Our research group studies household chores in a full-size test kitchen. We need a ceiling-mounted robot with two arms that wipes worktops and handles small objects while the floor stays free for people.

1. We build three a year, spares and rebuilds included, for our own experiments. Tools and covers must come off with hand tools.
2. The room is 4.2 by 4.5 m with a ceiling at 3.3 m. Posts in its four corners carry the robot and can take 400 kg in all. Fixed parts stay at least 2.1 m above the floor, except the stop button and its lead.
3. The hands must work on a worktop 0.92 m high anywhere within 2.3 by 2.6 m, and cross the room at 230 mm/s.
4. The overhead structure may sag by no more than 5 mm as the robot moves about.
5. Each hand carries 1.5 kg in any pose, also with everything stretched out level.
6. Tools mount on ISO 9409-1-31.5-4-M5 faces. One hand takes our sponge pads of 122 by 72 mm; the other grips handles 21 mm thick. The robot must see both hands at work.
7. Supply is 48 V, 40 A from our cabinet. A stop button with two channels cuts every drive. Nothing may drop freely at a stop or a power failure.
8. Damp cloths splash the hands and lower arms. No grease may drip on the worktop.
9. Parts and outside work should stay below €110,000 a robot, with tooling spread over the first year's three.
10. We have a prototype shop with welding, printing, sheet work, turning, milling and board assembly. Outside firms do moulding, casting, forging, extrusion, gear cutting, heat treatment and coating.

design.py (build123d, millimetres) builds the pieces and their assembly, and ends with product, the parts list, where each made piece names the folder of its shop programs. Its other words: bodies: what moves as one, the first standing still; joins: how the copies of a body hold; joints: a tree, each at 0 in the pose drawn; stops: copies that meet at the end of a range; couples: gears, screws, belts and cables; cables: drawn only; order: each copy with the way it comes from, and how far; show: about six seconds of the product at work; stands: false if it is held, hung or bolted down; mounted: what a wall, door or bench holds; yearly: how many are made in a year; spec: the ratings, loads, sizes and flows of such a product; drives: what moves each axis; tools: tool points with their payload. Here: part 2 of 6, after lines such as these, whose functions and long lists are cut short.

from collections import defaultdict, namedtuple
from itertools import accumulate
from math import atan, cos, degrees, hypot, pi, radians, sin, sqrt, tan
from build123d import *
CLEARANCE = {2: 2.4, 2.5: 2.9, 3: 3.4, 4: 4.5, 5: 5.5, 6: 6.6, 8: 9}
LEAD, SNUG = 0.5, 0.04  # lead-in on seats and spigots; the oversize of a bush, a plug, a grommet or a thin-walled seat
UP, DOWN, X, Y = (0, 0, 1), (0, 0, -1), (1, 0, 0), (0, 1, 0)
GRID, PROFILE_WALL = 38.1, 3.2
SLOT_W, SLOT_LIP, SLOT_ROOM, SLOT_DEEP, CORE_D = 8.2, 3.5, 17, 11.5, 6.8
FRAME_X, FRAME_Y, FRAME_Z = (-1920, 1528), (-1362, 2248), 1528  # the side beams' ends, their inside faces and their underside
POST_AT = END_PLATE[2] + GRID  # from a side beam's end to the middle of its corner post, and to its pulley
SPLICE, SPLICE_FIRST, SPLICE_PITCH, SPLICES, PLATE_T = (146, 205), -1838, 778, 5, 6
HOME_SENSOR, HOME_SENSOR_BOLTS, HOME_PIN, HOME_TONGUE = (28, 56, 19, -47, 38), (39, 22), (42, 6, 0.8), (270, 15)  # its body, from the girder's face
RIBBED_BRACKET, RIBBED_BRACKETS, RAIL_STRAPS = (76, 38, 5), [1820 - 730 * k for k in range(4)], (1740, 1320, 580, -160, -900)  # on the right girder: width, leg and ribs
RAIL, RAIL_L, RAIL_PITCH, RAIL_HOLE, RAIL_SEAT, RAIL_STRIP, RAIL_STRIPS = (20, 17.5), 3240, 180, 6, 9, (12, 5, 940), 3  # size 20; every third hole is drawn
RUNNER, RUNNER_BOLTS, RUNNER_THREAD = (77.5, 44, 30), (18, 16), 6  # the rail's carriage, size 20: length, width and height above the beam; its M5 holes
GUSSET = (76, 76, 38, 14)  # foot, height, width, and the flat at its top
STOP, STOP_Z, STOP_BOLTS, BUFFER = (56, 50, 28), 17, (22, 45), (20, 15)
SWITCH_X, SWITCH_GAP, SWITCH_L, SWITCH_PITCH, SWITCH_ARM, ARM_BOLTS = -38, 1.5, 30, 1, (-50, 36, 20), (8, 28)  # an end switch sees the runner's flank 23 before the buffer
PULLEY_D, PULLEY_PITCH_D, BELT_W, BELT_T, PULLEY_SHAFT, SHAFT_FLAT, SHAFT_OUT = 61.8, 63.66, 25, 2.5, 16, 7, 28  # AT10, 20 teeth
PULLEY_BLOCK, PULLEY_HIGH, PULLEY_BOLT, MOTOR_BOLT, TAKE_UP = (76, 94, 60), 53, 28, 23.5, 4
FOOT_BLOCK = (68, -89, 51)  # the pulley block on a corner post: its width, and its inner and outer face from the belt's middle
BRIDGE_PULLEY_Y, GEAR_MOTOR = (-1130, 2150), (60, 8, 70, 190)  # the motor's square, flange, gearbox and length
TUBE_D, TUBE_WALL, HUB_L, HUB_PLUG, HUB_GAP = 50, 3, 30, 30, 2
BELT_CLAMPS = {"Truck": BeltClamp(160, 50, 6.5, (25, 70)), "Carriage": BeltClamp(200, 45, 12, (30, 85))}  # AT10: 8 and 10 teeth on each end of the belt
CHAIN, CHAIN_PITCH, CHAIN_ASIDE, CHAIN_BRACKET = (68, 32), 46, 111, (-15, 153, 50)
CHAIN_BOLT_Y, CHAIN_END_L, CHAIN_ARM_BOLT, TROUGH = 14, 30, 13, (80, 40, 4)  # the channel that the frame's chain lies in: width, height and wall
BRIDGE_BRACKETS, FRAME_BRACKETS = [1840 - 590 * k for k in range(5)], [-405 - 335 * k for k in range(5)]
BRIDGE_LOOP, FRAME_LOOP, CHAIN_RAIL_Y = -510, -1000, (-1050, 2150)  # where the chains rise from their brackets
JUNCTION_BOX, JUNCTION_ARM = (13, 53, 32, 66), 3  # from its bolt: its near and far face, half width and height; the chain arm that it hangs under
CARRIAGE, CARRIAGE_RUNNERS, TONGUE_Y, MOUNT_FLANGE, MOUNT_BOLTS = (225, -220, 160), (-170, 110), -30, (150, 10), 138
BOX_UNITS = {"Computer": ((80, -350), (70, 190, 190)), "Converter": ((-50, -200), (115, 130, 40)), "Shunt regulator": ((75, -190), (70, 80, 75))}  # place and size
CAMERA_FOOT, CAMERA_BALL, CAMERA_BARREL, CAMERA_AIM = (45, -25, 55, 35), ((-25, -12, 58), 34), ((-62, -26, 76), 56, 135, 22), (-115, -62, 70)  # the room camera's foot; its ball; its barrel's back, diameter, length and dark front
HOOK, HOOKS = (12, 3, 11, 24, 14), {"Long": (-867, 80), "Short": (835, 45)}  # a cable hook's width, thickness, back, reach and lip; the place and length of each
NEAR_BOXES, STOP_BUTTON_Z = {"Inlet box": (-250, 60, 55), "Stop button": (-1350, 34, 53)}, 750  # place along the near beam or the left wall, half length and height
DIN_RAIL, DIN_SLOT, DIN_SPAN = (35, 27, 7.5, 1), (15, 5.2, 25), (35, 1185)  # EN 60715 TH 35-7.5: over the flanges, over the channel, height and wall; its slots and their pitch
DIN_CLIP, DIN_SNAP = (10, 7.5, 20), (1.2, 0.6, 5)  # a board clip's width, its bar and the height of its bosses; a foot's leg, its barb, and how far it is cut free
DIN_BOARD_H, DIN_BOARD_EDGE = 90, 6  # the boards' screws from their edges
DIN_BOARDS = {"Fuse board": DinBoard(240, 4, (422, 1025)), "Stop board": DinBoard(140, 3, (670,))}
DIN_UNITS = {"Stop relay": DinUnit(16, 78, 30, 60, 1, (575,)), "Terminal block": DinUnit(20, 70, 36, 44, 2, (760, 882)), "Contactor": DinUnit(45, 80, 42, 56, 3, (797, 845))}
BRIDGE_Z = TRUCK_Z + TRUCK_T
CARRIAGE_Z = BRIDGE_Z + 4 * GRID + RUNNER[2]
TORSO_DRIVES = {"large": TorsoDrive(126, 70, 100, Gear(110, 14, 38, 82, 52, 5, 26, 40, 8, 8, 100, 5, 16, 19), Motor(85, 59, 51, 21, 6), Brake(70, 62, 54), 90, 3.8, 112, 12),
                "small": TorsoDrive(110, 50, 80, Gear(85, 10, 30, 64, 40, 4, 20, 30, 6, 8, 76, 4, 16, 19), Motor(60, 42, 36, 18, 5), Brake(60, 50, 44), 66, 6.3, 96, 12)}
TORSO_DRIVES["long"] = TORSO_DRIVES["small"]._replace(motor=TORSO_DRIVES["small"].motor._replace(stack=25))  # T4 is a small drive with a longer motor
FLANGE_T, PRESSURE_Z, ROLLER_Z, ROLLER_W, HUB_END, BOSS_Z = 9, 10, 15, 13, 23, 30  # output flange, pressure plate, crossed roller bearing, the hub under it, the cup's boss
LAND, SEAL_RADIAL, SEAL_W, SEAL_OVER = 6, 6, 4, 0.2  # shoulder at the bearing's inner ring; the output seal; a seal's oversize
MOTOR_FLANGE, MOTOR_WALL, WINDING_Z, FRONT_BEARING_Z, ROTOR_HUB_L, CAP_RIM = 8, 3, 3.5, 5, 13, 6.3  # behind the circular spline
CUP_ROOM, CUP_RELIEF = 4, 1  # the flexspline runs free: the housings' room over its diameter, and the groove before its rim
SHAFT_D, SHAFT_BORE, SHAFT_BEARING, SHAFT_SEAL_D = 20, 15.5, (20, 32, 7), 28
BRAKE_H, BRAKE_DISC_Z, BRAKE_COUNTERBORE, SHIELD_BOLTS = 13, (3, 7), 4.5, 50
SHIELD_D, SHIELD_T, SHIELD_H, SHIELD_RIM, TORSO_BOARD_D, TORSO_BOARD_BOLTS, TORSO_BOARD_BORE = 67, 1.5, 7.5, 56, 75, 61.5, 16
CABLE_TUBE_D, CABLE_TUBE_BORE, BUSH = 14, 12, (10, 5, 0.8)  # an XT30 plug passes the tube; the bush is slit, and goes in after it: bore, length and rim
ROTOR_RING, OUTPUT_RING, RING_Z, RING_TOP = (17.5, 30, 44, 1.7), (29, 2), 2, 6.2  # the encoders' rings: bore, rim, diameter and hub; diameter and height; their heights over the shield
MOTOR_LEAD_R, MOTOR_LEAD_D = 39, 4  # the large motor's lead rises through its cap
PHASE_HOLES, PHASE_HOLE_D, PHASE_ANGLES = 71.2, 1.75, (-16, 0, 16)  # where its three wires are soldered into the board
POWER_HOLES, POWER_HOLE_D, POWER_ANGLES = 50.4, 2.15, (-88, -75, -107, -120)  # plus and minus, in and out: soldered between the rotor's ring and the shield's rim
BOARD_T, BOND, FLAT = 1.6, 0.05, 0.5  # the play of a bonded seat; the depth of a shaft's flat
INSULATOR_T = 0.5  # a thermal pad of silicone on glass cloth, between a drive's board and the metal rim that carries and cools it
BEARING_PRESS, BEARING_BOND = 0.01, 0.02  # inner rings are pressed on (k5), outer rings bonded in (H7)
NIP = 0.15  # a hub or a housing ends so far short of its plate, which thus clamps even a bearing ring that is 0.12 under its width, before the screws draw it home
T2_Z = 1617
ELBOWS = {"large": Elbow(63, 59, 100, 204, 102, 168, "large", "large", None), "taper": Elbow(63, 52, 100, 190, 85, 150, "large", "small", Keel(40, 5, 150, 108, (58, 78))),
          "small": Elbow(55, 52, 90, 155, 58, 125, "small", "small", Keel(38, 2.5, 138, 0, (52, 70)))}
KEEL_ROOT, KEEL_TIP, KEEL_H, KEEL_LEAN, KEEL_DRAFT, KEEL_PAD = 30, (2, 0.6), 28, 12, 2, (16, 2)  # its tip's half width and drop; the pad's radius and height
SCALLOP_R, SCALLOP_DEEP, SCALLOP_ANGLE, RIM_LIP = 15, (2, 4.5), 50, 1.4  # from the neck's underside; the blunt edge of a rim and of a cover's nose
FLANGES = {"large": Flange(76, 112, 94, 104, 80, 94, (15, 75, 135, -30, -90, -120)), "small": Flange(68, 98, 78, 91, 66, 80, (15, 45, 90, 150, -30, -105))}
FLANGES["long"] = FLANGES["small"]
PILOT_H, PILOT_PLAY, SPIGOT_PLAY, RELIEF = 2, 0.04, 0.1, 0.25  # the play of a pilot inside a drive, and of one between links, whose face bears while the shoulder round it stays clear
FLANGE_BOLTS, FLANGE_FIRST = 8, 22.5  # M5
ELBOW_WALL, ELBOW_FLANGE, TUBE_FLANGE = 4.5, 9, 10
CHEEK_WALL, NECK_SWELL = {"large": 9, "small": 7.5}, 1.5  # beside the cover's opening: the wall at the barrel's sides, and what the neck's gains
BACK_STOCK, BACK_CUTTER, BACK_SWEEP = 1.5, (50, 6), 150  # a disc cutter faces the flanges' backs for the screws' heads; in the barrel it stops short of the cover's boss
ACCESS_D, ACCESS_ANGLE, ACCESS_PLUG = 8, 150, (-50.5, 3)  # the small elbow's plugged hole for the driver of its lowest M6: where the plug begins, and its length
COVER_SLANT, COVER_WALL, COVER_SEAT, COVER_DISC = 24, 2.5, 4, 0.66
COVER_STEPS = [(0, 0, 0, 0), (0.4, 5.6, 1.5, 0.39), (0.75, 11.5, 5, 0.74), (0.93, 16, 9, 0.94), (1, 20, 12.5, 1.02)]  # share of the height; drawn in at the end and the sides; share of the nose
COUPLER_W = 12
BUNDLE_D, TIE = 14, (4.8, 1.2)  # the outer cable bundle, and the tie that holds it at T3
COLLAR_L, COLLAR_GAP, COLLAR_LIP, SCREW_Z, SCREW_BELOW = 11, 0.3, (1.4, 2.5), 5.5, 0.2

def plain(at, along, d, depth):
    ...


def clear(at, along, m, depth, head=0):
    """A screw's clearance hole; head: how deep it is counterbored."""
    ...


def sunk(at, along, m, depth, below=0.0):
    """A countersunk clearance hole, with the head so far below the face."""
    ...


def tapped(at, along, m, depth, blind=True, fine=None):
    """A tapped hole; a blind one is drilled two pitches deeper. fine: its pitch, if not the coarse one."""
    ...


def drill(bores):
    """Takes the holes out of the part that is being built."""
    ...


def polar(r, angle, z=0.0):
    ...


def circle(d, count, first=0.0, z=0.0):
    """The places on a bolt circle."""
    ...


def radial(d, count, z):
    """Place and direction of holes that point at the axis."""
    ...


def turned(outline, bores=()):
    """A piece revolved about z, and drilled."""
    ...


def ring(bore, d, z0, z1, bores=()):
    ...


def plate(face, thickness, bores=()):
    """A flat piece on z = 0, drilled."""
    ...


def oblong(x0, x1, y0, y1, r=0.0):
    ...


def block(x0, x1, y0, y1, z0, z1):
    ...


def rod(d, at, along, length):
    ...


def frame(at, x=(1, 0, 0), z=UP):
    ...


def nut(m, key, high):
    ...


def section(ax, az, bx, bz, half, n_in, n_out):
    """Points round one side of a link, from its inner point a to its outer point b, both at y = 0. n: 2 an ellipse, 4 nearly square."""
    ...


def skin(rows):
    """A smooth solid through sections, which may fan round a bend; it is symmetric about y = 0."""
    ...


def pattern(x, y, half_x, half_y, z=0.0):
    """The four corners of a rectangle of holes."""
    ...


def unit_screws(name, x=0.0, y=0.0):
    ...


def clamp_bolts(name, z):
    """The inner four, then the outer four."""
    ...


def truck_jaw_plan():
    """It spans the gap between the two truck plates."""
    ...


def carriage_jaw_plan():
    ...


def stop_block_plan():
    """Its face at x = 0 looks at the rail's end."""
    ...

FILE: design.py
def switch_arm_plan():
    """Reaches forward from either side of a stop block, and holds an end switch beside the rail."""
    x0, x1, w = SWITCH_ARM
    return oblong(x0, x1, -w / 2, w / 2, 4), PLATE_T, [*(clear((x, 0, PLATE_T), DOWN, 4, PLATE_T) for x in ARM_BOLTS), tapped((SWITCH_X, 0, PLATE_T), DOWN, 8, PLATE_T, False, SWITCH_PITCH)]


def make_switch_arm():
    return plate(*switch_arm_plan())


def make_truck_jaw():
    return plate(*truck_jaw_plan())


def make_carriage_jaw():
    return plate(*carriage_jaw_plan())


def make_stop_block():
    return plate(*stop_block_plan())


def rail_screws(z):
    return [(x, 0, z) for x in range(RAIL_PITCH // 2, RAIL_L, RAIL_PITCH)]


def rail_strip_plan():
    """Three lie in the slot under a rail, and take its screws."""
    (w, t, length), share = RAIL_STRIP, RAIL_L / RAIL_STRIPS
    return oblong(-length / 2, length / 2, -w / 2, w / 2), t, [tapped((x - share / 2, 0, t), DOWN, 5, t, False) for x, _, _ in rail_screws(t) if x < share]


def make_rail_strip():
    return plate(*rail_strip_plan())


def torso_mount_plan():
    """Hangs under the carriage; z = 0 bears on the T1 drive."""
    f, d, (flange, t) = FLANGES["large"], 2 * ELBOWS["large"].barrel, MOUNT_FLANGE
    high, room = CARRIAGE_Z - T2_Z - ELBOWS["large"].length - f.span, d - 2 * ELBOW_WALL
    outline = [(f.pilot, 0, LEAD), (d, 0, LEAD), (d, high - t), (flange, high - t, LEAD), (flange, high, LEAD), (room, high, LEAD), (room, ELBOW_FLANGE), (f.bore, ELBOW_FLANGE), (f.bore, PILOT_H), (f.pilot, PILOT_H)]
    return outline, [*(clear(p, DOWN, 5, ELBOW_FLANGE - PILOT_H) for p in circle(f.bolts, FLANGE_BOLTS, FLANGE_FIRST, ELBOW_FLANGE)), *(tapped(p, DOWN, 6, t, False) for p in circle(MOUNT_BOLTS, 8, FLANGE_FIRST, high))]


def tube_hub_plan():
    """Bonded and screwed into the torque tube; two set screws lock it on a pulley's shaft."""
    plug, bore = TUBE_D - 2 * TUBE_WALL - 0.2, PULLEY_SHAFT + 0.02
    outline = [(bore, 0, LEAD), (TUBE_D, 0, 1), (TUBE_D, HUB_L, LEAD), (plug, HUB_L), (plug, HUB_L + HUB_PLUG, 1), (bore + 2, HUB_L + HUB_PLUG), (bore + 2, HUB_L), (bore, HUB_L)]
    return outline, [*(tapped((TUBE_D / 2, 0, z), (-1, 0, 0), 6, TUBE_D / 2 - 6, False) for z in (8, 20)), *(tapped((0, s * plug / 2, HUB_L + HUB_PLUG / 2), (0, -s, 0), 6, plug / 2 - 6, False) for s in (-1, 1))]


def torque_tube_plan():
    length = FRAME_Y[1] - FRAME_Y[0] + 3 * GRID - 2 * (HUB_L + HUB_GAP - FOOT_BLOCK[1])
    return length, [clear((0, s * TUBE_D / 2, z), (0, -s, 0), 6, TUBE_WALL + 1) for z in (HUB_PLUG / 2, length - HUB_PLUG / 2) for s in (-1, 1)]


def make_torso_mount():
    return turned(*torso_mount_plan())


def make_tube_hub():
    return turned(*tube_hub_plan())


def make_torque_tube():
    length, bores = torque_tube_plan()
    return ring(TUBE_D - 2 * TUBE_WALL, TUBE_D, 0, length, bores)


# ---------------------------------------------------------------- the gantry's bought parts
def prism(half, x0, x1):
    """A section that is symmetric about y = 0, drawn along x."""
    return Solid.extrude(Face(Wire.make_polygon([(x0, y, z) for y, z in [*half, *((-y, z) for y, z in half[::-1])]])), (x1 - x0, 0, 0))


def rail_section(play):
    w, h = RAIL[0] / 2 + play, RAIL[1] + play
    return [(w, 0), (w, h - 9), (w - 2, h - 7), (w - 2, h - 5 - play), (w, h - 3 - play), (w, h)]


def make_rail():
    with BuildPart() as piece:
        add(prism(rail_section(0), 0, RAIL_L))
        drill([clear(p, DOWN, 5, RAIL[1], RAIL[1] - RAIL_SEAT)._replace(d=RAIL_HOLE) for p in rail_screws(RAIL[1])])
    return piece.part


def runner_threads():
    return [plain(p, DOWN, 5, RUNNER_THREAD) for p in pattern(0, 0, *RUNNER_BOLTS, RUNNER[2])]


def make_runner():
    length, w, high = RUNNER
    with BuildPart() as piece:
        add(block(-length / 2, length / 2, -w / 2, w / 2, 4.6, high))
        add(prism(rail_section(0.05), -length, length), mode=Mode.SUBTRACT)
        drill(runner_threads())
    return piece.part


def nut_threads():
    return [plain((0, 0, -2), DOWN, 8, 8)]


def make_slot_nut():
    """z = 0 is the profile's face, and x runs along the slot."""
    with BuildPart() as piece:
        add(prism([(5, -10), (7, -8), (7, -SLOT_LIP), (SLOT_W / 2 - 0.05, -SLOT_LIP), (SLOT_W / 2 - 0.05, -2)], -11, 11))
        drill(nut_threads())
    return piece.part


def gusset_holes():
    return [clear((1.5 * GRID, 0, PLATE_T), DOWN, 8, PLATE_T), clear((PLATE_T, 0, GRID / 2), (-1, 0, 0), 8, PLATE_T)]


def make_gusset():
    foot, high, w, top = GUSSET
    with BuildPart() as piece:
        with BuildSketch(Plane.XZ):
            Polygon((0, 0), (foot, 0), (foot, PLATE_T), (top, high), (0, high), align=None)
        extrude(amount=w / 2, both=True)
        add(block(PLATE_T, foot, 4 - w / 2, w / 2 - 4, PLATE_T, high), mode=Mode.SUBTRACT)
        drill(gusset_holes())
    return piece.part


def ribbed_bracket_holes():
    """Those in its leg on z = 0, then those in its leg on x = 0."""
    return [clear(at, along, 8, PLATE_T) for along, (x, z) in ((DOWN, (GRID / 2, PLATE_T)), ((-1, 0, 0), (PLATE_T, GRID / 2))) for at in ((x, -GRID / 2, z), (x, GRID / 2, z))]


def make_ribbed_bracket():
    w, leg, rib = RIBBED_BRACKET
    with BuildPart() as piece:
        with BuildSketch(Plane.XZ):
            Polygon((0, 0), (leg, 0), (leg, PLATE_T), (PLATE_T, leg), (0, leg), align=None)
        extrude(amount=w / 2, both=True)
        add([block(PLATE_T, leg, y, y + (w - 3 * rib) / 2, PLATE_T, leg) for y in (rib - w / 2, rib / 2)], mode=Mode.SUBTRACT)
        drill(ribbed_bracket_holes())
    return piece.part


def home_sensor_holes():
    deep, (y, pitch) = HOME_SENSOR[2], HOME_SENSOR_BOLTS
    return [clear((deep, -y, s * pitch), (-1, 0, 0), 4, deep) for s in (-1, 1)]


def make_home_sensor():
    """Its back lies on x = 0, and z = 0 is the middle of its bracket."""
    y0, y1, deep, z0, z1 = HOME_SENSOR
    with BuildPart() as piece:
        add(block(0, deep, -y1, -y0, z0, z1))
        fillet(piece.edges().filter_by(Axis.X), 3)
        drill([*home_sensor_holes(), plain((deep / 2, -HOME_PIN[0], z1), DOWN, HOME_PIN[1], 8)])
    return piece.part


def make_home_sensor_pin():
    (y, d, gap), deep, z = HOME_PIN, HOME_SENSOR[2], HOME_SENSOR[4]
    top = CARRIAGE_Z - gap - BRIDGE_Z - GRID
    with BuildPart() as piece:
        with Locations((deep / 2, -y)):
            add(turned([(0, z - 8), (d, z - 8), (d, z), (2 * d, z), (2 * d, z + 8, 1), (d, z + 8), (d, top - 25), (d / 2, top), (0, top)]))
    return piece.part


def make_truck_nut():
    return nut(8, 13, 6.8)


def make_buffer():
    d, length = BUFFER
    return turned([(0, -8), (6, -8), (6, 0), (d, 0), (d, length, 1), (0, length)])


def make_end_switch():
    """Its face lies on z = 0."""
    return turned([(0, 0), (8, 0, 0.5), (8, SWITCH_L), (0, SWITCH_L)])


def make_switch_nut():
    return nut(8, 13, 4)


def block_faces(foot):
    """The inner face of a pulley block, and the one that takes a motor."""
    return FOOT_BLOCK[1:] if foot else (-PULLEY_BLOCK[2] / 2, PULLEY_BLOCK[2] / 2)


def motor_threads(foot):
    return [plain(p, DOWN, 5, 10) for p in pattern(0, 0, MOTOR_BOLT, MOTOR_BOLT, block_faces(foot)[1])]


def pulley_block_holes(foot):
    if foot:
        return [clear((s * GRID / 2, PULLEY_BLOCK[1] / 2, -GRID), (0, -1, 0), 8, PULLEY_BLOCK[1] / 2 + PULLEY_HIGH) for s in (-1, 1)]
    return [clear(p, DOWN, 8, PULLEY_BLOCK[2]) for p in pattern(0, 0, PULLEY_BOLT, GRID, PULLEY_BLOCK[2] / 2)[::3]]


def pulley_block(foot):
    """z is the pulley's axis, and y looks up. A belt is tightened by sliding a block: in the slots of its foot, or along the beam's."""
    w, h, (z0, z1), room = (FOOT_BLOCK if foot else PULLEY_BLOCK)[0], PULLEY_BLOCK[1], block_faces(foot), PULLEY_D / 2 + BELT_T + 0.5
    with BuildPart() as piece:
        add(block(-w / 2, w / 2, -PULLEY_HIGH if foot else -h / 2, h / 2, z0, z1))
        add([block(-w, w, -room, room, -BELT_W / 2 - 2.05, BELT_W / 2 + 2.05), rod(PULLEY_SHAFT + 0.05, (0, 0, z0), UP, z1 - z0)], mode=Mode.SUBTRACT)
        drill([*pulley_block_holes(foot), *motor_threads(foot)])
        if foot:
            with BuildSketch(Plane.XZ):
                with Locations(*((b.at[0], b.at[2]) for b in pulley_block_holes(foot))):
                    SlotCenterToCenter(2 * TAKE_UP, CLEARANCE[8] + 0.1)
            extrude(amount=h, both=True, mode=Mode.SUBTRACT)
    return piece.part


def pulley(foot, inward, outward):
    """With its shaft, which stands out of the block's faces by so much, and has a flat there."""
    (z0, z1), w = block_faces(foot), BELT_W / 2 + 2
    with BuildPart() as piece:
        add([rod(PULLEY_D, (0, 0, -w), UP, 2 * w), rod(PULLEY_SHAFT, (0, 0, z0 - inward), UP, z1 - z0 + inward + outward)])
        add([block(SHAFT_FLAT, PULLEY_SHAFT, -10, 10, z, z + 50) for z in (z1 + 1, z0 - 51)], mode=Mode.SUBTRACT)
    return piece.part


def make_foot_block():
    return pulley_block(True)


def make_side_block():
    return pulley_block(False)


def make_idler_pulley():
    return pulley(False, 0, 0)


def make_drive_pulley():
    return pulley(False, 0, SHAFT_OUT)


def make_tube_pulley():
    return pulley(True, SHAFT_OUT, 0)


def make_through_pulley():
    return pulley(True, SHAFT_OUT, SHAFT_OUT)


def belt(centres):
    """An open length, whose ends meet in its clamp; it is drawn as a loop, without its teeth"""
    with BuildPart() as piece:
        with BuildSketch():
            with Locations((centres / 2, 0)):
                SlotCenterToCenter(centres, PULLEY_D + 2 * BELT_T)
                SlotCenterToCenter(centres, PULLEY_D, mode=Mode.SUBTRACT)
        extrude(amount=BELT_W / 2, both=True)
    return piece.part


def make_frame_belt():
    return belt(FRAME_X[1] - FRAME_X[0] + 2 * POST_AT)


def make_bridge_belt():
    return belt(BRIDGE_PULLEY_Y[1] - BRIDGE_PULLEY_Y[0])


def clamp_threads(name):
    t = BELT_CLAMPS[name].t
    return [plain(p, DOWN, 5, t) for p in clamp_bolts(name, t)]


def belt_clamp(name):
    """Without its teeth"""
    length, w, t, _ = BELT_CLAMPS[name]
    return plate(oblong(-length / 2, length / 2, -w / 2, w / 2), t, clamp_threads(name))


def make_truck_clamp():
    return belt_clamp("Truck")


def make_carriage_clamp():
    return belt_clamp("Carriage")


def gear_motor_holes():
    return [clear(p, DOWN, 5, GEAR_MOTOR[1]) for p in pattern(0, 0, MOTOR_BOLT, MOTOR_BOLT, GEAR_MOTOR[1])]


def make_gear_motor_case():
    side, flange, gearbox, length = GEAR_MOTOR
    with BuildPart() as piece:
        extrude(oblong(-side / 2, side / 2, -side / 2, side / 2, 3), amount=flange)
        add(rod(side - 4, (0, 0, 0), UP, gearbox))
        with BuildSketch(Plane.XY.offset(gearbox)) as motor:
            Rectangle(side, side)
            chamfer(motor.vertices(), 13)
        extrude(amount=length - gearbox)
        add(turned([(0, 0), (26.05, 0), (26.05, 3), (30.1, 3), (30.1, 35), (0, 35)]), mode=Mode.SUBTRACT)
        drill(gear_motor_holes())
    return piece.part


def make_gear_motor_output():
    with BuildPart() as piece:
        add(turned([(PULLEY_SHAFT, 1.5), (26, 1.5), (26, 3.05), (30, 3.05), (30, 34.95), (PULLEY_SHAFT, 34.95)]))
        add(block(SHAFT_FLAT, 10, -5, 5, 1.5, 30))
    return piece.part


def chain_holes():
    return [clear((0, s * CHAIN_BOLT_Y, PLATE_T), DOWN, 8, PLATE_T) for s in (-1, 1)]


def chain(length):
    """A straight run of a cable chain, from its end bracket at x = 0. The loop and the upper run are drawn as the cables in them"""
    (w, h), side = CHAIN, 6
    with BuildPart() as piece:
        add([block(-length, 15, y, y + side, 0, h) for y in (-w / 2, w / 2 - side)])
        add([block(-15, 15, -w / 2, w / 2, 0, PLATE_T), *(block(-x - 9, 9 - x, 1 - w / 2, w / 2 - 1, z, z + 3) for x in range(CHAIN_PITCH, length - 9, CHAIN_PITCH) for z in (0, h - 3))])
        drill(chain_holes())
    return piece.part


def make_chain_end():
    return chain(CHAIN_END_L)


def make_bridge_chain():
    return chain(BRIDGE_BRACKETS[1] - BRIDGE_LOOP)


def make_frame_chain():
    return chain(FRAME_BRACKETS[0] - FRAME_LOOP)


def unit_threads(name):
    return [plain(p, UP, 4, 8) for p in unit_screws(name)]


def box_unit(name):
    w, deep, high = BOX_UNITS[name][1]
    with BuildPart() as piece:
        extrude(oblong(-w / 2, w / 2, -deep / 2, deep / 2, 3), amount=high)
        add([block(x - 6, x + 6, -deep / 2, 5 - deep / 2, z, z + 12) for x in (-w / 4, w / 4) for z in range(14, high - 20, 28)], mode=Mode.SUBTRACT)  # sockets
        drill(unit_threads(name))
    return piece.part


def make_computer():
    return box_unit("Computer")


def make_converter():
    return box_unit("Converter")


def make_shunt_regulator():
    return box_unit("Shunt regulator")


def stud():
    """The M8 stud by which a fitting screws into a slot nut."""
    return rod(8, (0, 0, 0), DOWN, 10)


def make_signal_lamp():
    return turned([(0, 0), (50, 0), (50, 18), (45, 18), (45, 34), (38, 46), (22, 54), (0, 56)]) + stud()


def cable_hook(name):
    (w, t, back, reach, lip), z = HOOK, HOOKS[name][1]
    with BuildPart() as piece:
        with BuildSketch(Plane.YZ):
            Polygon((-back, 0), (back, 0), (back, z), (-reach, z), (-reach, z - lip), (t - reach, z - lip), (t - reach, z - t), (back - t, z - t), (back - t, t), (-back, t), align=None)
        extrude(amount=w / 2, both=True)
        add(stud())
    return piece.part


def make_long_cable_hook():
    return cable_hook("Long")


def make_short_cable_hook():
    return cable_hook("Short")


def make_room_camera():
    (half, y0, y1, high), (ball, ball_d), (back, d, length, _) = CAMERA_FOOT, CAMERA_BALL, CAMERA_BARREL
    with BuildPart() as piece:
        extrude(oblong(-half, half, y0, y1, 10), amount=high)
        fillet(piece.edges().group_by(Axis.Z)[-1], 4)
        drill([plain((s * (half - 11), (y0 + y1) / 2, high), DOWN, 8, 6) for s in (-1, 1)])  # the wells of its lid's screws
        arm = Vector(back) + 8 * Vector(CAMERA_AIM).normalized() - Vector(ball)
        add([stud(), rod(22, (*ball[:2], high - 5), UP, ball[2] - high + 5), rod(18, ball, arm, arm.length)])
        with Locations(ball):
            Sphere(ball_d / 2)
        add(Plane(back, z_dir=CAMERA_AIM) * turned([(0, 0), (d, 0, 6), (d, length), (0, length)]))
    return piece.part


def make_room_camera_front():
    back, d, length, front = CAMERA_BARREL
    with BuildPart() as piece:
        add(Plane(back, z_dir=CAMERA_AIM).offset(length) * turned([(0, 0), (d, 0), (d, front, 1), (d - 6, front), (d - 6, front - 8), (20, front - 8), (16, front - 4), (0, front - 4)]))
    return piece.part


def junction_box_holes():
    return [clear((0, 0, PLATE_T), DOWN, 8, PLATE_T)]


def make_junction_box():
    x0, x1, half, high = JUNCTION_BOX
    with BuildPart() as piece:
        extrude(oblong(x0, x1, -half, half, 3), amount=high)
        extrude(oblong(-12, x0 + 5, -12, 12, 4), amount=PLATE_T)
        drill(junction_box_holes())
    return piece.part


def make_din_rail():
    (w, channel, high, t), (length, wide, pitch), (x0, x1) = DIN_RAIL, DIN_SLOT, DIN_SPAN
    with BuildPart() as piece:
        add(prism([(channel / 2, 0), (channel / 2, high - t), (w / 2, high - t), (w / 2, high), (channel / 2 - t, high), (channel / 2 - t, t)], x0, x1))
        with BuildSketch():
            with Locations(((x0 + x1) / 2, 0)), GridLocations(pitch, 0, (x1 - x0) // pitch, 1):
                SlotOverall(length, wide)
        extrude(amount=t, mode=Mode.SUBTRACT)
    return piece.part


def din_foot(wide, high, top):
    """A body whose two barbed legs snap over the rail's flanges; z = 0 is the rail's back."""
    (w, _, flange, t), (leg, barb, root) = DIN_RAIL, DIN_SNAP
    hook = [(0, flange + root), (0, flange - t), (-barb, flange - t), (0.3, flange - t - 3), (leg, flange - t - 3), (leg, flange + root)]
    with BuildPart() as foot:
        with BuildSketch(Plane.YZ):
            add(oblong(0, high / 2, flange, top))
            add(oblong(w / 2 - 1, w / 2 + leg + 1, flange, flange + root), mode=Mode.SUBTRACT)
            Polygon(*((w / 2 + y, z) for y, z in hook), align=None)
            mirror(about=Plane.YZ)
        extrude(amount=wide / 2, both=True)
    return foot.part


def din_clip_threads():
    return [plain((0, s * (DIN_BOARD_H / 2 - DIN_BOARD_EDGE), DIN_CLIP[2]), DOWN, 3, 8) for s in (-1, 1)]


def make_din_clip():
    w, bar, high = DIN_CLIP
    with BuildPart() as piece:
        add(din_foot(w, DIN_BOARD_H, DIN_RAIL[2] + bar))
        add([rod(7, b.at, DOWN, high - DIN_RAIL[2] - bar) for b in din_clip_threads()])
        drill(din_clip_threads())
    return piece.part


def din_unit(name):
    u = DIN_UNITS[name]
    with BuildPart() as piece:
        add([din_foot(u.wide, u.high, u.shoulder), block(-u.wide / 2, u.wide / 2, -22.5, 22.5, u.shoulder, u.deep)])  # the 45 mm front of DIN 43880
        chamfer(piece.edges().group_by(Axis.Z)[-1], 1.5)
        drill([plain(((k + 0.5 - u.poles / 2) * u.wide / u.poles, s * (u.high / 2 - 6), u.shoulder), DOWN, 6, 5) for k in range(u.poles) for s in (-1, 1)])  # the terminal screws' wells
    return piece.part


def make_contactor():
    return din_unit("Contactor")


def make_stop_relay():
    return din_unit("Stop relay")


def make_terminal_block():
    return din_unit("Terminal block")


def din_clips(name):
    length, clips, _ = DIN_BOARDS[name]
    return [(length - 2 * DIN_BOARD_EDGE) * (k / (clips - 1) - 0.5) for k in range(clips)]


def din_board_screws(name, z):
    return [(x, b.at[1], z) for x in din_clips(name) for b in din_clip_threads()]


def din_board(name):
    half = DIN_BOARDS[name].length / 2
    return plate(oblong(-half, half, -DIN_BOARD_H / 2, DIN_BOARD_H / 2, 2), BOARD_T, [plain(p, UP, 3.2, BOARD_T) for p in din_board_screws(name, 0)])


def make_fuse_board():
    return din_board("Fuse board")


def make_stop_board():
    return din_board("Stop board")


def lug_holes(name):
    return [clear((s * (NEAR_BOXES[name][1] + 10), 0, PLATE_T), DOWN, 8, PLATE_T) for s in (-1, 1)]


def lugged_box(name, top=()):
    """A box with a lug at each end. top: the outline of what stands on its lid."""
    _, half, high = NEAR_BOXES[name]
    with BuildPart() as piece:
        extrude(oblong(-half, half, -34, 34, 5), amount=high)
        extrude(oblong(-half - 20, half + 20, -12, 12, 4), amount=PLATE_T)
        if top:
            add(Pos(0, 0, high) * turned(top))
        drill(lug_holes(name))
    return piece.part


def make_inlet_box():
    return lugged_box("Inlet box", [(0, 0), (36, 0), (36, 20), (28, 20), (28, 7), (0, 7)])

def make_stop_button():
    return lugged_box("Stop button", [(0, 0), (28, 0), (28, 19), (40, 21), (40, 31, 3), (0, 33)])


# ---------------------------------------------------------------- bought parts of all drives
def spline_bolts(g, z=0.0):
    """The circular spline's screws. Like the flexspline's they are of class 12.9, and carry the torque by friction"""
    return circle(g.rim_bolts, g.rim_count, 180 / g.rim_count, z)


def circular_spline(g):
    """Its back lies on z = 0, and the cup hangs below."""
    return ring(g.cup + 0.6, g.d, -g.width, 0, [clear(p, DOWN, g.rim_m, g.width) for p in spline_bolts(g)])


def flexspline(g):
    z0, wall = -g.length, 0.5
    outline = [(g.bore, z0), (g.boss, z0), (g.boss, z0 + 1), (g.cup, z0 + 1), (g.cup, 0), (g.cup - 2 * wall, 0), (g.cup - 2 * wall, z0 + 1 + wall), (g.boss, z0 + 1 + wall), (g.boss, z0 + g.boss_t), (g.bore, z0 + g.boss_t)]
    return turned(outline, [clear(p, UP, g.m, g.boss_t) for p in circle(g.bolts, g.count, 0, z0)])


def flatted_ring(bore, d, z0, z1):
    """Its bore has a flat, which takes the torque."""
    with BuildPart() as piece:
        add(ring(bore, d, z0, z1))
        add(block(bore / 2 - FLAT, bore / 2 + 1, -bore / 3, bore / 3, z0, z1))
    return piece.part


def wave_generator(g):
    return flatted_ring(g.hub, g.cup - 1.4, -g.width + 0.5, -0.5)


def stator(m):
    """The stack stands on z = 0, with a potted end winding at each side."""
    return turned([(m.gap + 2, -m.ends), (m.d - 4, -m.ends, 1), (m.d - 4, 0), (m.d, 0), (m.d, m.stack), (m.d - 4, m.stack), (m.d - 4, m.stack + m.ends, 1), (m.gap + 2, m.stack + m.ends), (m.gap + 2, m.stack), (m.gap, m.stack), (m.gap, 0), (m.gap + 2, 0)])


def rotor(m):
    return ring(m.bore, m.gap - 1, 0, m.stack)


def inner_ring(bore, d, width, share=0.32):
    return ring(bore, bore + share * (d - bore), 0, width)


def outer_ring(bore, d, width, share=0.32):
    return ring(bore + share * (d - bore) + 0.1, d, 0, width)


def lip_seal(shaft, d):
    return turned([(d - 0.6, 0), (d + SEAL_OVER, 0.8), (d + SEAL_OVER, SEAL_W), (d - 2, SEAL_W), (d - 2, 1.2), (shaft + 2.4, 1.2), (shaft + 1.6, SEAL_W - 0.5), (shaft, SEAL_W - 0.5), (shaft, SEAL_W - 1.5), (shaft + 1, 0)])


# ---------------------------------------------------------------- torso drives
def spline_back(size):
    return BOSS_Z + TORSO_DRIVES[size].gear.length


def motor_stations(size):
    """Behind the circular spline: where the stack, the rear bearing, the cap, the brake and its shield begin."""
    d = TORSO_DRIVES[size]
    stack = WINDING_Z + d.motor.ends
    end = stack + d.motor.stack
    cap = end + d.motor.ends + 0.2
    return namedtuple("Stations", "stack bearing lead cap brake shield")(stack, end + 1.5, end + d.motor.ends / 2, cap, cap + d.cap, cap + d.cap + BRAKE_H)


def tube_top(size):
    return spline_back(size) + motor_stations(size).shield + RING_TOP


def tube_length(size):
    """The large and the small drive share one cable tube."""
    return tube_top("long" if size == "long" else "small")


def tube_seat(size):
    return tube_top(size) - tube_length(size)


def tube_bolts(size, side, z):
    """The M6 of a tube's flange. side 1: as the elbow has them; -1: as the piece that faces it."""
    return [polar(FLANGES[size].tube_bolts / 2, side * a, z) for a in FLANGES[size].tube_angles]


def output_flange_plan(size):
    d, f = TORSO_DRIVES[size], FLANGES[size]
    g, pilot, end, land = d.gear, f.pilot - SPIGOT_PLAY, HUB_END - NIP, d.bearing_bore + LAND
    seat = CABLE_TUBE_D + BOND
    outline = [(CABLE_TUBE_BORE, -PILOT_H, 1), (pilot, -PILOT_H, LEAD), (pilot, RELIEF), (d.d - 2, RELIEF, LEAD), (d.d - 2, FLANGE_T, LEAD), (land, FLANGE_T), (land, ROLLER_Z, LEAD), (d.bearing_bore, ROLLER_Z), (d.bearing_bore, end, LEAD),
               (g.bore - PILOT_PLAY, end), (g.bore - PILOT_PLAY, BOSS_Z + 2, LEAD), (seat, BOSS_Z + 2, LEAD), (seat, tube_seat(size)), (CABLE_TUBE_BORE, tube_seat(size))]
    through = FLANGE_T + PILOT_H
    return outline, [*(tapped(p, UP, 5, through, False) for p in circle(f.bolts, FLANGE_BOLTS, FLANGE_FIRST, -PILOT_H)),
                     *(tapped(p, UP, 6, through, False) for p in tube_bolts(size, -1, -PILOT_H)),
                     *(tapped(p, DOWN, g.m, 15) for p in circle(g.bolts, g.count, 0, end))]


def pressure_plate_plan(size):
    """Clamps the bearing's outer ring and holds the output seal."""
    d = TORSO_DRIVES[size]
    seal = d.bearing_bore + LAND + 2 * SEAL_RADIAL
    outline = [(seal, PRESSURE_Z, 0.3), (d.d, PRESSURE_Z, LEAD), (d.d, ROLLER_Z, LEAD), (seal, ROLLER_Z, 0.3)]
    return outline, [sunk(p, UP, 4, ROLLER_Z - PRESSURE_Z, 0.1) for p in circle(d.plate_bolts, d.plate_count, 0, PRESSURE_Z)]


def gear_housing_plan(size):
    d, back = TORSO_DRIVES[size], spline_back(size)
    g, seat, z0, z1 = d.gear, back - d.gear.width, ROLLER_Z + NIP, back + PILOT_H - 0.1
    room = max(g.cup + CUP_ROOM, d.bearing_d - 12)
    outline = [(d.bearing_d, z0, LEAD), (d.d, z0, LEAD), (d.d, z1, LEAD), (g.d, z1, LEAD), (g.d, seat), (room, seat), (room, ROLLER_Z + ROLLER_W), (d.bearing_d, ROLLER_Z + ROLLER_W)]
    return outline, [*(tapped(p, UP, 4, 10) for p in circle(d.plate_bolts, d.plate_count, 0, z0)), *(tapped(p, DOWN, g.rim_m, 13) for p in spline_bolts(g, seat))]


def inner_plate_plan(size):
    """Reaches into the bearing, and clamps its inner ring with a short lip, under the flexspline's screws."""
    d, ring_end = TORSO_DRIVES[size], ROLLER_Z + ROLLER_W
    g, spigot, lip = d.gear, d.bearing_bore - PILOT_PLAY, d.bearing_bore + LAND
    outline = [(g.bore + 0.4, HUB_END, 0.3), (spigot, HUB_END, LEAD), (spigot, ring_end), (lip, ring_end), (lip, BOSS_Z, 0.3), (g.bore + 0.4, BOSS_Z, 0.3)]
    return outline, [clear(p, DOWN, g.m, BOSS_Z - HUB_END) for p in circle(g.bolts, g.count, 0, BOSS_Z)]


def cap_screw_places(size, d):
    return radial(d, 3, motor_stations(size).cap + CAP_RIM / 2)


def motor_housing_plan(size):
    """z = 0 bears on the circular spline; liquid gasket on both its faces keeps the grease in"""
    d, f, z = TORSO_DRIVES[size], FLANGES[size], motor_stations(size)
    g, m, pilot, top, end = d.gear, d.motor, f.pilot - SPIGOT_PLAY, MOTOR_FLANGE + PILOT_H, z.cap + CAP_RIM + 2
    bearing, boss, boss_end, seat = SHAFT_BEARING[1] + BEARING_BOND, SHAFT_BEARING[1] + 3, FRONT_BEARING_Z + SHAFT_BEARING[2] - 1, m.d + BOND
    groove = [(boss, 0), (boss, CUP_RELIEF), (g.cup + CUP_ROOM, CUP_RELIEF), (g.cup + CUP_ROOM, 0)]
    outline = [(SHAFT_SEAL_D, 0, 0.3), *groove, (g.d - PILOT_PLAY, 0, LEAD), (g.d - PILOT_PLAY, PILOT_H), (d.d, PILOT_H, LEAD), (d.d, MOTOR_FLANGE - RELIEF, LEAD), (pilot, MOTOR_FLANGE - RELIEF), (pilot, top, LEAD), (d.can, top), (d.can, end, LEAD),
               (seat, end, LEAD), (seat, z.stack), (m.d - 3, z.stack), (m.d - 3, MOTOR_WALL), (boss, MOTOR_WALL), (boss, boss_end), (bearing, boss_end, 0.3), (bearing, FRONT_BEARING_Z), (SHAFT_SEAL_D, FRONT_BEARING_Z)]
    return outline, [*(clear(p, DOWN, g.rim_m, top, g.rim_m + 0.5) for p in spline_bolts(g, top)),
                     *(tapped(p, DOWN, 5, top, False) for p in circle(f.bolts, FLANGE_BOLTS, FLANGE_FIRST, top)),
                     *(sunk(p, way, 3, (d.can - m.d) / 2 + 0.5, SCREW_BELOW) for p, way in cap_screw_places(size, d.can)),
                     *[plain((d.can / 2, 0, z.lead), (-1, 0, 0), 5, (d.can - m.d) / 2 + 0.5)] * (size != "large")]


def brake_holes(size):
    return [clear(p, DOWN, 3, BRAKE_H, BRAKE_COUNTERBORE) for p in circle(TORSO_DRIVES[size].brake.bolts, 3, 30, BRAKE_H)]


def brake_threads():
    """In the brake's back, for the shield."""
    return [plain(p, DOWN, 3, 5.4) for p in circle(SHIELD_BOLTS, 3, 0, BRAKE_H)]


def motor_cap_plan(size):
    """A thin cap has a rim round the brake for its radial screws."""
    d, z = TORSO_DRIVES[size], motor_stations(size)
    m, bearing, boss, lip, top = d.motor, SHAFT_BEARING[1] + BEARING_BOND, SHAFT_BEARING[1] + 5, z.bearing + SHAFT_BEARING[2] + 0.1, z.cap + CAP_RIM
    recess = [(d.brake.d + 1, top, 0.3), (d.brake.d + 1, z.brake)] * (d.cap < CAP_RIM)
    outline = [(bearing, z.bearing + 1, 0.3), (boss, z.bearing + 1), (boss, z.cap), (m.d, z.cap, 0.3), (m.d, top, 0.3), *recess, (SHAFT_SEAL_D, z.brake), (SHAFT_SEAL_D, lip), (bearing, lip)]
    return outline, [*(tapped((*b.at[:2], z.brake), DOWN, 3, d.cap, False) for b in brake_holes(size)), *(tapped(p, way, 3, 4.7) for p, way in cap_screw_places(size, m.d)),
                     *[plain((MOTOR_LEAD_R, 0, top), DOWN, MOTOR_LEAD_D + 0.5, CAP_RIM)] * (size == "large")]


def flatted_shaft(outline, flats):
    """Each flat is (its height above the axis, from z, to z)."""
    with BuildPart() as piece:
        add(turned(outline))
        add([block(x, x + 2, -5, 5, z0, z1) for x, z0, z1 in flats], mode=Mode.SUBTRACT)
    return piece.part


def rotor_shaft_plan(size):
    """The wave generator is bonded on one flat, and the brake's disc slides on the other. The encoder's ring is pressed on the end, and comes off with a puller."""
    d, z, front = TORSO_DRIVES[size], motor_stations(size), FRONT_BEARING_Z + SHAFT_BEARING[2]
    m, end, z0, z1, disc = d.motor, d.gear.hub - BOND, -d.gear.width + 0.5, z.shield + RING_Z, z.brake + BRAKE_DISC_Z[0]
    hub, step, seat, top = m.bore - BOND, SHAFT_D + 3, SHAFT_D + BEARING_PRESS, z.stack + m.stack
    tip, tip_end = ROTOR_RING[0] + SNUG, z1 + ROTOR_RING[3]
    outline = [(SHAFT_BORE, z0), (end, z0, LEAD), (end, -0.5), (seat, 0), (seat, front), (step, front), (step, top - ROTOR_HUB_L), (hub, top - ROTOR_HUB_L, LEAD), (hub, top),
               (hub + 2, top), (hub + 2, top + 1), (step, top + 1), (step, z.bearing), (seat, z.bearing), (seat, disc - 0.5), (end, disc), (end, z1, 0.2), (tip, z1), (tip, tip_end, 0.3), (SHAFT_BORE, tip_end)]
    return outline, [(end / 2 - FLAT, z0, -0.5), (end / 2 - FLAT, disc, tip_end)]


def brake_shield_plan():
    """A steel dish that keeps the brake's field off the encoders, and carries the board."""
    top = SHIELD_H - INSULATOR_T
    outline = [(SHAFT_D + 2, 0), (SHIELD_D, 0, 0.3), (SHIELD_D, top, 0.3), (SHIELD_RIM, top, 0.3), (SHIELD_RIM, SHIELD_T), (SHAFT_D + 2, SHIELD_T)]
    return outline, [*(clear(p, DOWN, 3, SHIELD_T) for p in circle(SHIELD_BOLTS, 3, 0, SHIELD_T)), *(tapped(p, DOWN, 2.5, top, False) for p in circle(TORSO_BOARD_BOLTS, 3, 60, top))]


def make_brake_shield():
    return turned(*brake_shield_plan())


def torso_insulator_plan():
    with BuildSketch() as face:
        Circle(SHIELD_D / 2)
        Circle(SHIELD_RIM / 2, mode=Mode.SUBTRACT)
    return face.sketch, INSULATOR_T, [clear(p, UP, 2.5, INSULATOR_T) for p in circle(TORSO_BOARD_BOLTS, 3, 60)]


def make_torso_insulator():
    return plate(*torso_insulator_plan())


def make_cable_bush():
    """It snaps round the cable by its slit, which is not drawn"""
    bore, length, rim = BUSH
    return turned([(bore, -length), (CABLE_TUBE_BORE + SNUG, -length, 0.3), (CABLE_TUBE_BORE + SNUG, 0), (CABLE_TUBE_D, 0), (CABLE_TUBE_D, rim), (bore, rim, 0.6)])


def make_cable_tube():
    return ring(CABLE_TUBE_BORE, CABLE_TUBE_D, 0, tube_length("small"))


def make_long_cable_tube():
    return ring(CABLE_TUBE_BORE, CABLE_TUBE_D, 0, tube_length("long"))


def make_torso_board():
    wires = [*(plain(polar(PHASE_HOLES / 2, a), UP, PHASE_HOLE_D, BOARD_T) for a in PHASE_ANGLES), *(plain(polar(POWER_HOLES / 2, a), UP, POWER_HOLE_D, BOARD_T) for a in POWER_ANGLES)]
    return ring(TORSO_BOARD_BORE, TORSO_BOARD_D, 0, BOARD_T, [*(plain(p, UP, 2.7, BOARD_T) for p in circle(TORSO_BOARD_BOLTS, 3, 60)), *wires])


def brake_body(size):
    b, (z0, z1) = TORSO_DRIVES[size].brake, BRAKE_DISC_Z
    outline = [(SHAFT_D + 2, 0), (b.d, 0), (b.d, BRAKE_H), (SHAFT_D + 2, BRAKE_H), (SHAFT_D + 2, z1 + 0.1), (b.disc + 1, z1 + 0.1), (b.disc + 1, z0 - 0.1), (SHAFT_D + 2, z0 - 0.1)]
    return turned(outline, [*brake_holes(size), *brake_threads()])


def brake_disc(size):
    d = TORSO_DRIVES[size]
    return flatted_ring(d.gear.hub, d.brake.disc, *BRAKE_DISC_Z)


def make_rotor_encoder_ring():
    """Both rings carry two tracks of fine poles on a steel back. Their field dies away within 2 mm, so neither head sees the other's ring."""
    bore, rim, d, hub = ROTOR_RING
    return turned([(bore, 0), (d, 0), (d, RING_TOP - RING_Z), (rim, RING_TOP - RING_Z), (rim, hub), (bore, hub)])


def make_output_encoder_ring():
    return ring(CABLE_TUBE_D - 2 * BEARING_PRESS, OUTPUT_RING[0], -OUTPUT_RING[1], 0)


def make_shaft_bearing_inner():
    return inner_ring(*SHAFT_BEARING)


def make_shaft_bearing_outer():
    return outer_ring(*SHAFT_BEARING)


def make_input_seal():
    return lip_seal(SHAFT_D, SHAFT_SEAL_D)


def make_large_output_flange():
    return turned(*output_flange_plan("large"))


def make_large_pressure_plate():
    return turned(*pressure_plate_plan("large"))


def make_large_gear_housing():
    return turned(*gear_housing_plan("large"))


def make_large_inner_plate():
    return turned(*inner_plate_plan("large"))


def make_large_motor_housing():
    return turned(*motor_housing_plan("large"))


def make_large_motor_cap():
    return turned(*motor_cap_plan("large"))


def make_large_rotor_shaft():
    return flatted_shaft(*rotor_shaft_plan("large"))


def make_large_brake_body():
    return brake_body("large")


def make_large_brake_disc():
    return brake_disc("large")


def make_large_circular_spline():
    return circular_spline(TORSO_DRIVES["large"].gear)


def make_large_flexspline():
    return flexspline(TORSO_DRIVES["large"].gear)


def make_large_wave_generator():
    return wave_generator(TORSO_DRIVES["large"].gear)


def make_large_stator():
    return stator(TORSO_DRIVES["large"].motor)


def make_large_rotor():
    return rotor(TORSO_DRIVES["large"].motor)


def make_large_roller_bearing_inner():
    return inner_ring(*TORSO_DRIVES["large"][1:3], ROLLER_W, 0.47)


def make_large_roller_bearing_outer():
    return outer_ring(*TORSO_DRIVES["large"][1:3], ROLLER_W, 0.47)


def make_large_output_seal():
    return lip_seal(TORSO_DRIVES["large"].bearing_bore + LAND, TORSO_DRIVES["large"].bearing_bore + LAND + 2 * SEAL_RADIAL)


def make_small_output_flange():
    return turned(*output_flange_plan("small"))


def make_small_pressure_plate():
    return turned(*pressure_plate_plan("small"))


def make_small_gear_housing():
    return turned(*gear_housing_plan("small"))


def make_small_inner_plate():
    return turned(*inner_plate_plan("small"))


def make_small_motor_housing():
    return turned(*motor_housing_plan("small"))


def make_small_motor_cap():
    return turned(*motor_cap_plan("small"))


def make_small_rotor_shaft():
    return flatted_shaft(*rotor_shaft_plan("small"))


def make_small_brake_body():
    return brake_body("small")


def make_small_brake_disc():
    return brake_disc("small")


def make_small_circular_spline():
    return circular_spline(TORSO_DRIVES["small"].gear)


def make_small_flexspline():
    return flexspline(TORSO_DRIVES["small"].gear)


def make_small_wave_generator():
    return wave_generator(TORSO_DRIVES["small"].gear)


def make_small_stator():
    return stator(TORSO_DRIVES["small"].motor)


def make_small_rotor():
    return rotor(TORSO_DRIVES["small"].motor)


def make_small_roller_bearing_inner():
    return inner_ring(*TORSO_DRIVES["small"][1:3], ROLLER_W, 0.47)


def make_small_roller_bearing_outer():
    return outer_ring(*TORSO_DRIVES["small"][1:3], ROLLER_W, 0.47)


def make_small_output_seal():
    return lip_seal(TORSO_DRIVES["small"].bearing_bore + LAND, TORSO_DRIVES["small"].bearing_bore + LAND + 2 * SEAL_RADIAL)


def make_long_motor_housing():
    return turned(*motor_housing_plan("long"))


def make_long_rotor_shaft():
    return flatted_shaft(*rotor_shaft_plan("long"))


def make_long_stator():
    return stator(TORSO_DRIVES["long"].motor)


def make_long_rotor():
    return rotor(TORSO_DRIVES["long"].motor)


# ---------------------------------------------------------------- torso elbows and covers
def ease(t):
    t = min(max(t, 0), 1)
    return t * t * (3 - 2 * t)


def elbow_face(e):
    return FLANGES[e.barrel_drive].span / 2


def elbow_half_width(e, x):
    return e.barrel - 1 + (e.tube - e.barrel + 1) * ease(x / e.tip)


def cover_plane(e):
    """Where the cover parts from the elbow: it slants up to the tube's crown at the cover's nose."""
    a = radians(COVER_SLANT)
    return Plane((0, 0, e.offset + e.tube - e.tip * tan(a)), x_dir=(cos(a), 0, sin(a)), z_dir=(-sin(a), 0, cos(a)))


def neck_row(e, x, wall=0.0):
    full = (0.4 if e.keel else 1.8) * (1 - ease((x - 0.6 * e.barrel) / (e.length - 20 - 0.6 * e.barrel)))
    return x, e.offset - e.tube + wall, x, e.offset + e.tube - wall, elbow_half_width(e, x) - wall, 2 + full, 2


def elbow_neck(e, wall, end, swell=0.0):
    """The body from the barrel to the tube's end: full-shouldered at the barrel, round at the end. swell: more wall, which runs out at the end."""
    return skin([neck_row(e, x, wall + swell * ease((end - x) / (end - e.flat))) for x in (end * k / 16 for k in range(17))])


def keel(e, wall=0.0):
    """The wedge under the neck. Its flat has the pattern's draft to both sides."""
    k, (tip_half, tip_drop) = e.keel, KEEL_TIP
    share = 1 - wall / (k.half - tip_half)
    ends = [(KEEL_ROOT, k.half - wall, k.drop), (KEEL_ROOT + share * (k.apex - KEEL_ROOT), tip_half, k.drop + share * (tip_drop - k.drop))]
    with BuildPart() as wedge:
        for x, half, drop in ends:
            side = [(half, half * tan(radians(KEEL_DRAFT))), (half + KEEL_H * tan(radians(KEEL_LEAN)), half * tan(radians(KEEL_DRAFT)) + KEEL_H)]
            with BuildSketch(Plane((x, 0, e.offset - e.tube - drop + wall), x_dir=Y, z_dir=X)):
                Polygon((0, 0), *side, *((-y, z) for y, z in side[::-1]), align=None)
        loft(ruled=True)
    return wedge.part


def scallops(e, wall=0.0):
    """A round-ended flute in each shoulder, deeper away from the barrel."""
    k, r, ends = SCALLOP_ANGLE // 10, SCALLOP_R + wall, []
    for x, deep in zip(e.keel.scallop, SCALLOP_DEEP):
        before, here, after = section(*neck_row(e, x))[k - 1:k + 2]
        ends.append(here + (after - before).cross(Vector(X)).normalized() * (SCALLOP_R - deep))
    with BuildPart() as flute:
        with BuildSketch():
            SlotCenterToCenter((ends[1] - ends[0]).length, 2 * r)
            split(bisect_by=Plane.ZX)
        revolve(axis=Axis.X)
    placed = Plane((ends[0] + ends[1]) / 2, x_dir=ends[1] - ends[0], z_dir=(ends[1] - ends[0]).cross(Vector(Y))) * flute.part
    return [placed, placed.mirror(Plane.XZ)]


def elbow_body(e, foot):
    """The outside, from the barrel's foot up."""
    with BuildPart() as body:
        add(rod(2 * e.barrel, (0, 0, foot), UP, e.offset + e.tube))
        add(elbow_neck(e, 0, e.length))
        if e.keel:
            add(keel(e))
            if e.keel.pad:
                r, high = KEEL_PAD
                add(Pos(0, 0, -high) * keel(e) & plate(oblong(0, e.keel.pad, -r, r, r - 0.5), e.offset))
            add(scallops(e), mode=Mode.SUBTRACT)
    return body.part


def rim_relief(e, high):
    """Keeps the rim's inner edge blunt under the cover's nose."""
    plane = cover_plane(e).offset(-RIM_LIP)
    mouth = (elbow_neck(e, ELBOW_WALL + 0.5, e.length) & plane * oblong(cover_screws(e)[1][0] + 8, 300, -100, 100)).face()
    return Solid.extrude(mouth.translate(-plane.z_dir), plane.z_dir * high)


def cover_screws(e):
    """One at the joint's end and two beside the nose, in the cover's plane."""
    a, x = radians(COVER_SLANT), e.flat + 8
    rise = 1 - (e.tip - x) * tan(a) / e.tube
    y = elbow_half_width(e, x) * sqrt(1 - rise * rise) - 7
    return [((6 - e.barrel) / cos(a), 0), (x / cos(a), y), (x / cos(a), -y)]


def above_cover_plane(e, lift=0.0):
    return cover_plane(e).offset(lift) * block(-300, 300, -100, 100, 0, 200)


def elbow_room(e):
    """The hollow that the core leaves."""
    plane, floor = cover_plane(e), elbow_face(e) + ELBOW_FLANGE + BACK_STOCK
    cheek, foot, top = CHEEK_WALL[e.barrel_drive], elbow_face(e) + ELBOW_FLANGE + BACK_CUTTER[1], e.offset + e.tube
    with BuildPart() as room:
        add(elbow_neck(e, ELBOW_WALL + 0.5, e.length - TUBE_FLANGE - BACK_STOCK, NECK_SWELL))
        if e.keel:
            add(keel(e, ELBOW_WALL + 0.5))
            add(scallops(e, ELBOW_WALL), mode=Mode.SUBTRACT)
        add(rod(2 * e.barrel, (0, 0, 0), UP, floor), mode=Mode.SUBTRACT)
        add(rod(2 * (e.barrel - ELBOW_WALL), (0, 0, floor), UP, top))
        with BuildSketch(Plane.YZ):  # the cheeks stand between the flange's screws, above the disc cutter's way
            Polygon((e.barrel, foot), (e.barrel, top), (e.barrel - cheek, top), (e.barrel - cheek, foot + cheek), align=None)
            mirror(about=Plane.YZ)
        extrude(amount=e.length, both=True, mode=Mode.SUBTRACT)
        add(rod(16, (7 - e.barrel, 0, 0), UP, e.offset), mode=Mode.SUBTRACT)  # bosses for the cover's screws
        add([plane * rod(12, (u, v, -14), UP, 30) for u, v in cover_screws(e)[1:]], mode=Mode.SUBTRACT)
    return room.part


def back_radii(e):
    """How far the disc cutter reaches behind the barrel's flange and behind the tube's."""
    return e.barrel - ELBOW_WALL - 0.2, e.tube - ELBOW_WALL - 0.7


def elbow_bores(e):
    """Holes in the barrel's flange, in the tube's flange, in the rim, and for the driver."""
    barrel, plane = FLANGES[e.barrel_drive], cover_plane(e)
    z, y, _ = polar(FLANGES[e.tube_drive].tube_bolts / 2, ACCESS_ANGLE)
    return ([clear(p, UP, 5, ELBOW_FLANGE - PILOT_H) for p in circle(barrel.bolts, FLANGE_BOLTS, FLANGE_FIRST, elbow_face(e) + PILOT_H)],
            [clear((e.length - PILOT_H, y, e.offset + z), (-1, 0, 0), 6, TUBE_FLANGE - PILOT_H) for z, y, _ in tube_bolts(e.tube_drive, 1, 0)],
            [tapped(plane.from_local_coords((u, v, 0)), -plane.z_dir, 3, 8) for u, v in cover_screws(e)],
            [plain((-e.barrel, y, e.offset + z), (1, 0, 0), ACCESS_D, 12)] * (e.barrel_drive == "small"))


def elbow(size):
    e, (cutter, wide) = ELBOWS[size], BACK_CUTTER
    barrel, tube, face, (barrel_r, tube_r) = FLANGES[e.barrel_drive], FLANGES[e.tube_drive], elbow_face(e), back_radii(e)
    seat = lambda pilot, bore, deep: turned([(0, 0), (pilot + 2 * LEAD, 0), (pilot, LEAD), (pilot, PILOT_H), (bore, PILOT_H), (bore, deep + wide), (0, deep + wide)])
    with BuildPart() as piece:
        add(elbow_body(e, face))
        add(elbow_room(e), mode=Mode.SUBTRACT)
        add(rim_relief(e, 5), mode=Mode.SUBTRACT)
        add(above_cover_plane(e), mode=Mode.SUBTRACT)
        add(Pos(0, 0, face) * seat(barrel.pilot, barrel.bore, ELBOW_FLANGE), mode=Mode.SUBTRACT)
        add(frame((e.length, 0, e.offset), UP, (-1, 0, 0)) * seat(tube.pilot, tube.tube_bore, TUBE_FLANGE), mode=Mode.SUBTRACT)
        with BuildSketch(Plane.XY.offset(face + ELBOW_FLANGE)):
            SlotArc(Edge.make_circle(barrel_r - cutter / 2, Plane.XY, -BACK_SWEEP, 0), cutter)
            SlotArc(Edge.make_circle(barrel_r - cutter / 2, Plane.XY, 0, BACK_SWEEP), cutter)
        extrude(amount=wide, mode=Mode.SUBTRACT)
        add(rod(2 * tube_r, (e.length - TUBE_FLANGE, 0, e.offset), (-1, 0, 0), wide), mode=Mode.SUBTRACT)
        drill(sum(elbow_bores(e), []))
    return piece.part


def make_hole_plug():
    return turned([(0, 0), (ACCESS_D + SNUG, 0), (ACCESS_D + SNUG, ACCESS_PLUG[1], LEAD), (0, ACCESS_PLUG[1])])


def cover_outline(e, height, end, side, nose):
    """The elbow's rim, lifted and drawn in at the joint's end, at the sides and at the nose."""
    a = radians(COVER_SLANT)
    half = [(-e.barrel * cos(k * pi / 12), e.barrel * sin(k * pi / 12)) for k in range(7)]
    for k in range(1, 10):
        x = e.tip * sin(k * pi / 20)
        rise = max(1 - (e.tip - x) * tan(a) / e.tube, 0)
        half.append((x, elbow_half_width(e, x) * sqrt(1 - rise * rise)))
    rim = [*half, (e.tip, 0), *((x, -y) for x, y in half[:0:-1])]
    u0, u1 = -e.barrel / cos(a) + end, e.tip / cos(a) - nose
    points = [Vector(u0 + (x + e.barrel) * (u1 - u0) / (e.tip + e.barrel), y * (1 - side / e.barrel), height) for x, y in rim]
    run = [0, *accumulate(hypot(p[0] - q[0], p[1] - q[1]) for p, q in zip(rim, rim[1:] + rim[:1]))]
    return Wire([Edge.make_spline(points, periodic=True, parameters=run)])


def cover(size):
    """Lies on z = 0, which is the elbow's slanted rim."""
    e, a = ELBOWS[size], radians(COVER_SLANT)
    high, nose = (e.tip - e.flat) * sin(a), (e.tip - e.flat) * cos(a)
    deep = high - COVER_WALL
    with BuildPart() as room:
        loft([Face(cover_outline(e, deep * t, end + COVER_WALL, side + COVER_WALL, nose * n * deep / high + COVER_WALL / sin(a))) for t, end, side, n in COVER_STEPS])
        add([rod(10, (u, v, 0), UP, high) for u, v in cover_screws(e)], mode=Mode.SUBTRACT)
    with BuildPart() as piece:
        lip = Face(cover_outline(e, RIM_LIP, 0, 0, RIM_LIP / tan(a)))
        loft([lip, *(Face(cover_outline(e, high * t, end, side, nose * n)) for t, end, side, n in COVER_STEPS[1:])])
        extrude(piece.faces().sort_by(Axis.Z)[0], amount=RIM_LIP, dir=DOWN)
        add(room.part, mode=Mode.SUBTRACT)
        add(rod(2 * COVER_DISC * e.barrel, (high * tan(a) - 2, 0, high - 0.4), UP, 1), mode=Mode.SUBTRACT)  # the round field on the flat
        drill([clear((u, v, high + 1), DOWN, 3, high + 1, high + 1 - COVER_SEAT) for u, v in cover_screws(e)])
    return piece.part


def coupler_plan(size):
    """The band in the middle of a link: each elbow is screwed to it from inside."""
    f, d, w = FLANGES[size], 2 * ELBOWS[size].tube, COUPLER_W / 2 - RELIEF
    pilot, out = f.pilot - SPIGOT_PLAY, COUPLER_W / 2 + PILOT_H
    outline = [(f.tube_bore, -out), (pilot, -out, LEAD), (pilot, -w), (d, -w, 0.8), (d, w, 0.8), (pilot, w), (pilot, out, LEAD), (f.tube_bore, out)]
    return outline, [tapped(p, DOWN, 6, 2 * out, False) for side in (1, -1) for p in tube_bolts(size, side, out)]


def make_cable_tie():
    """Goes round a drive and round the bundle, which lies on its +x side."""
    (w, t), r = TIE, ELBOWS["large"].barrel

    def loop(grow):
        a, b, x = r + grow, BUNDLE_D / 2 + 1 + grow, r + BUNDLE_D / 2 + 1
        c = (a - b) / x
        s = sqrt(1 - c * c)
        with BuildSketch() as face:
            Circle(a)
            with Locations((x, 0)):
                Circle(b)
            Polygon((a * c, -a * s), (x + b * c, -b * s), (x + b * c, b * s), (a * c, a * s), align=None)
        return face.sketch

    return plate(loop(t) - loop(0), w)


def make_large_elbow():
    return elbow("large")


def make_taper_elbow():
    return elbow("taper")


def make_small_elbow():
    return elbow("small")


def make_large_cover():
    return cover("large")


def make_taper_cover():
    return cover("taper")


def make_small_cover():
    return cover("small")


def make_large_coupler():
    return turned(*coupler_plan("large"))


def make_small_coupler():
    return turned(*coupler_plan("small"))
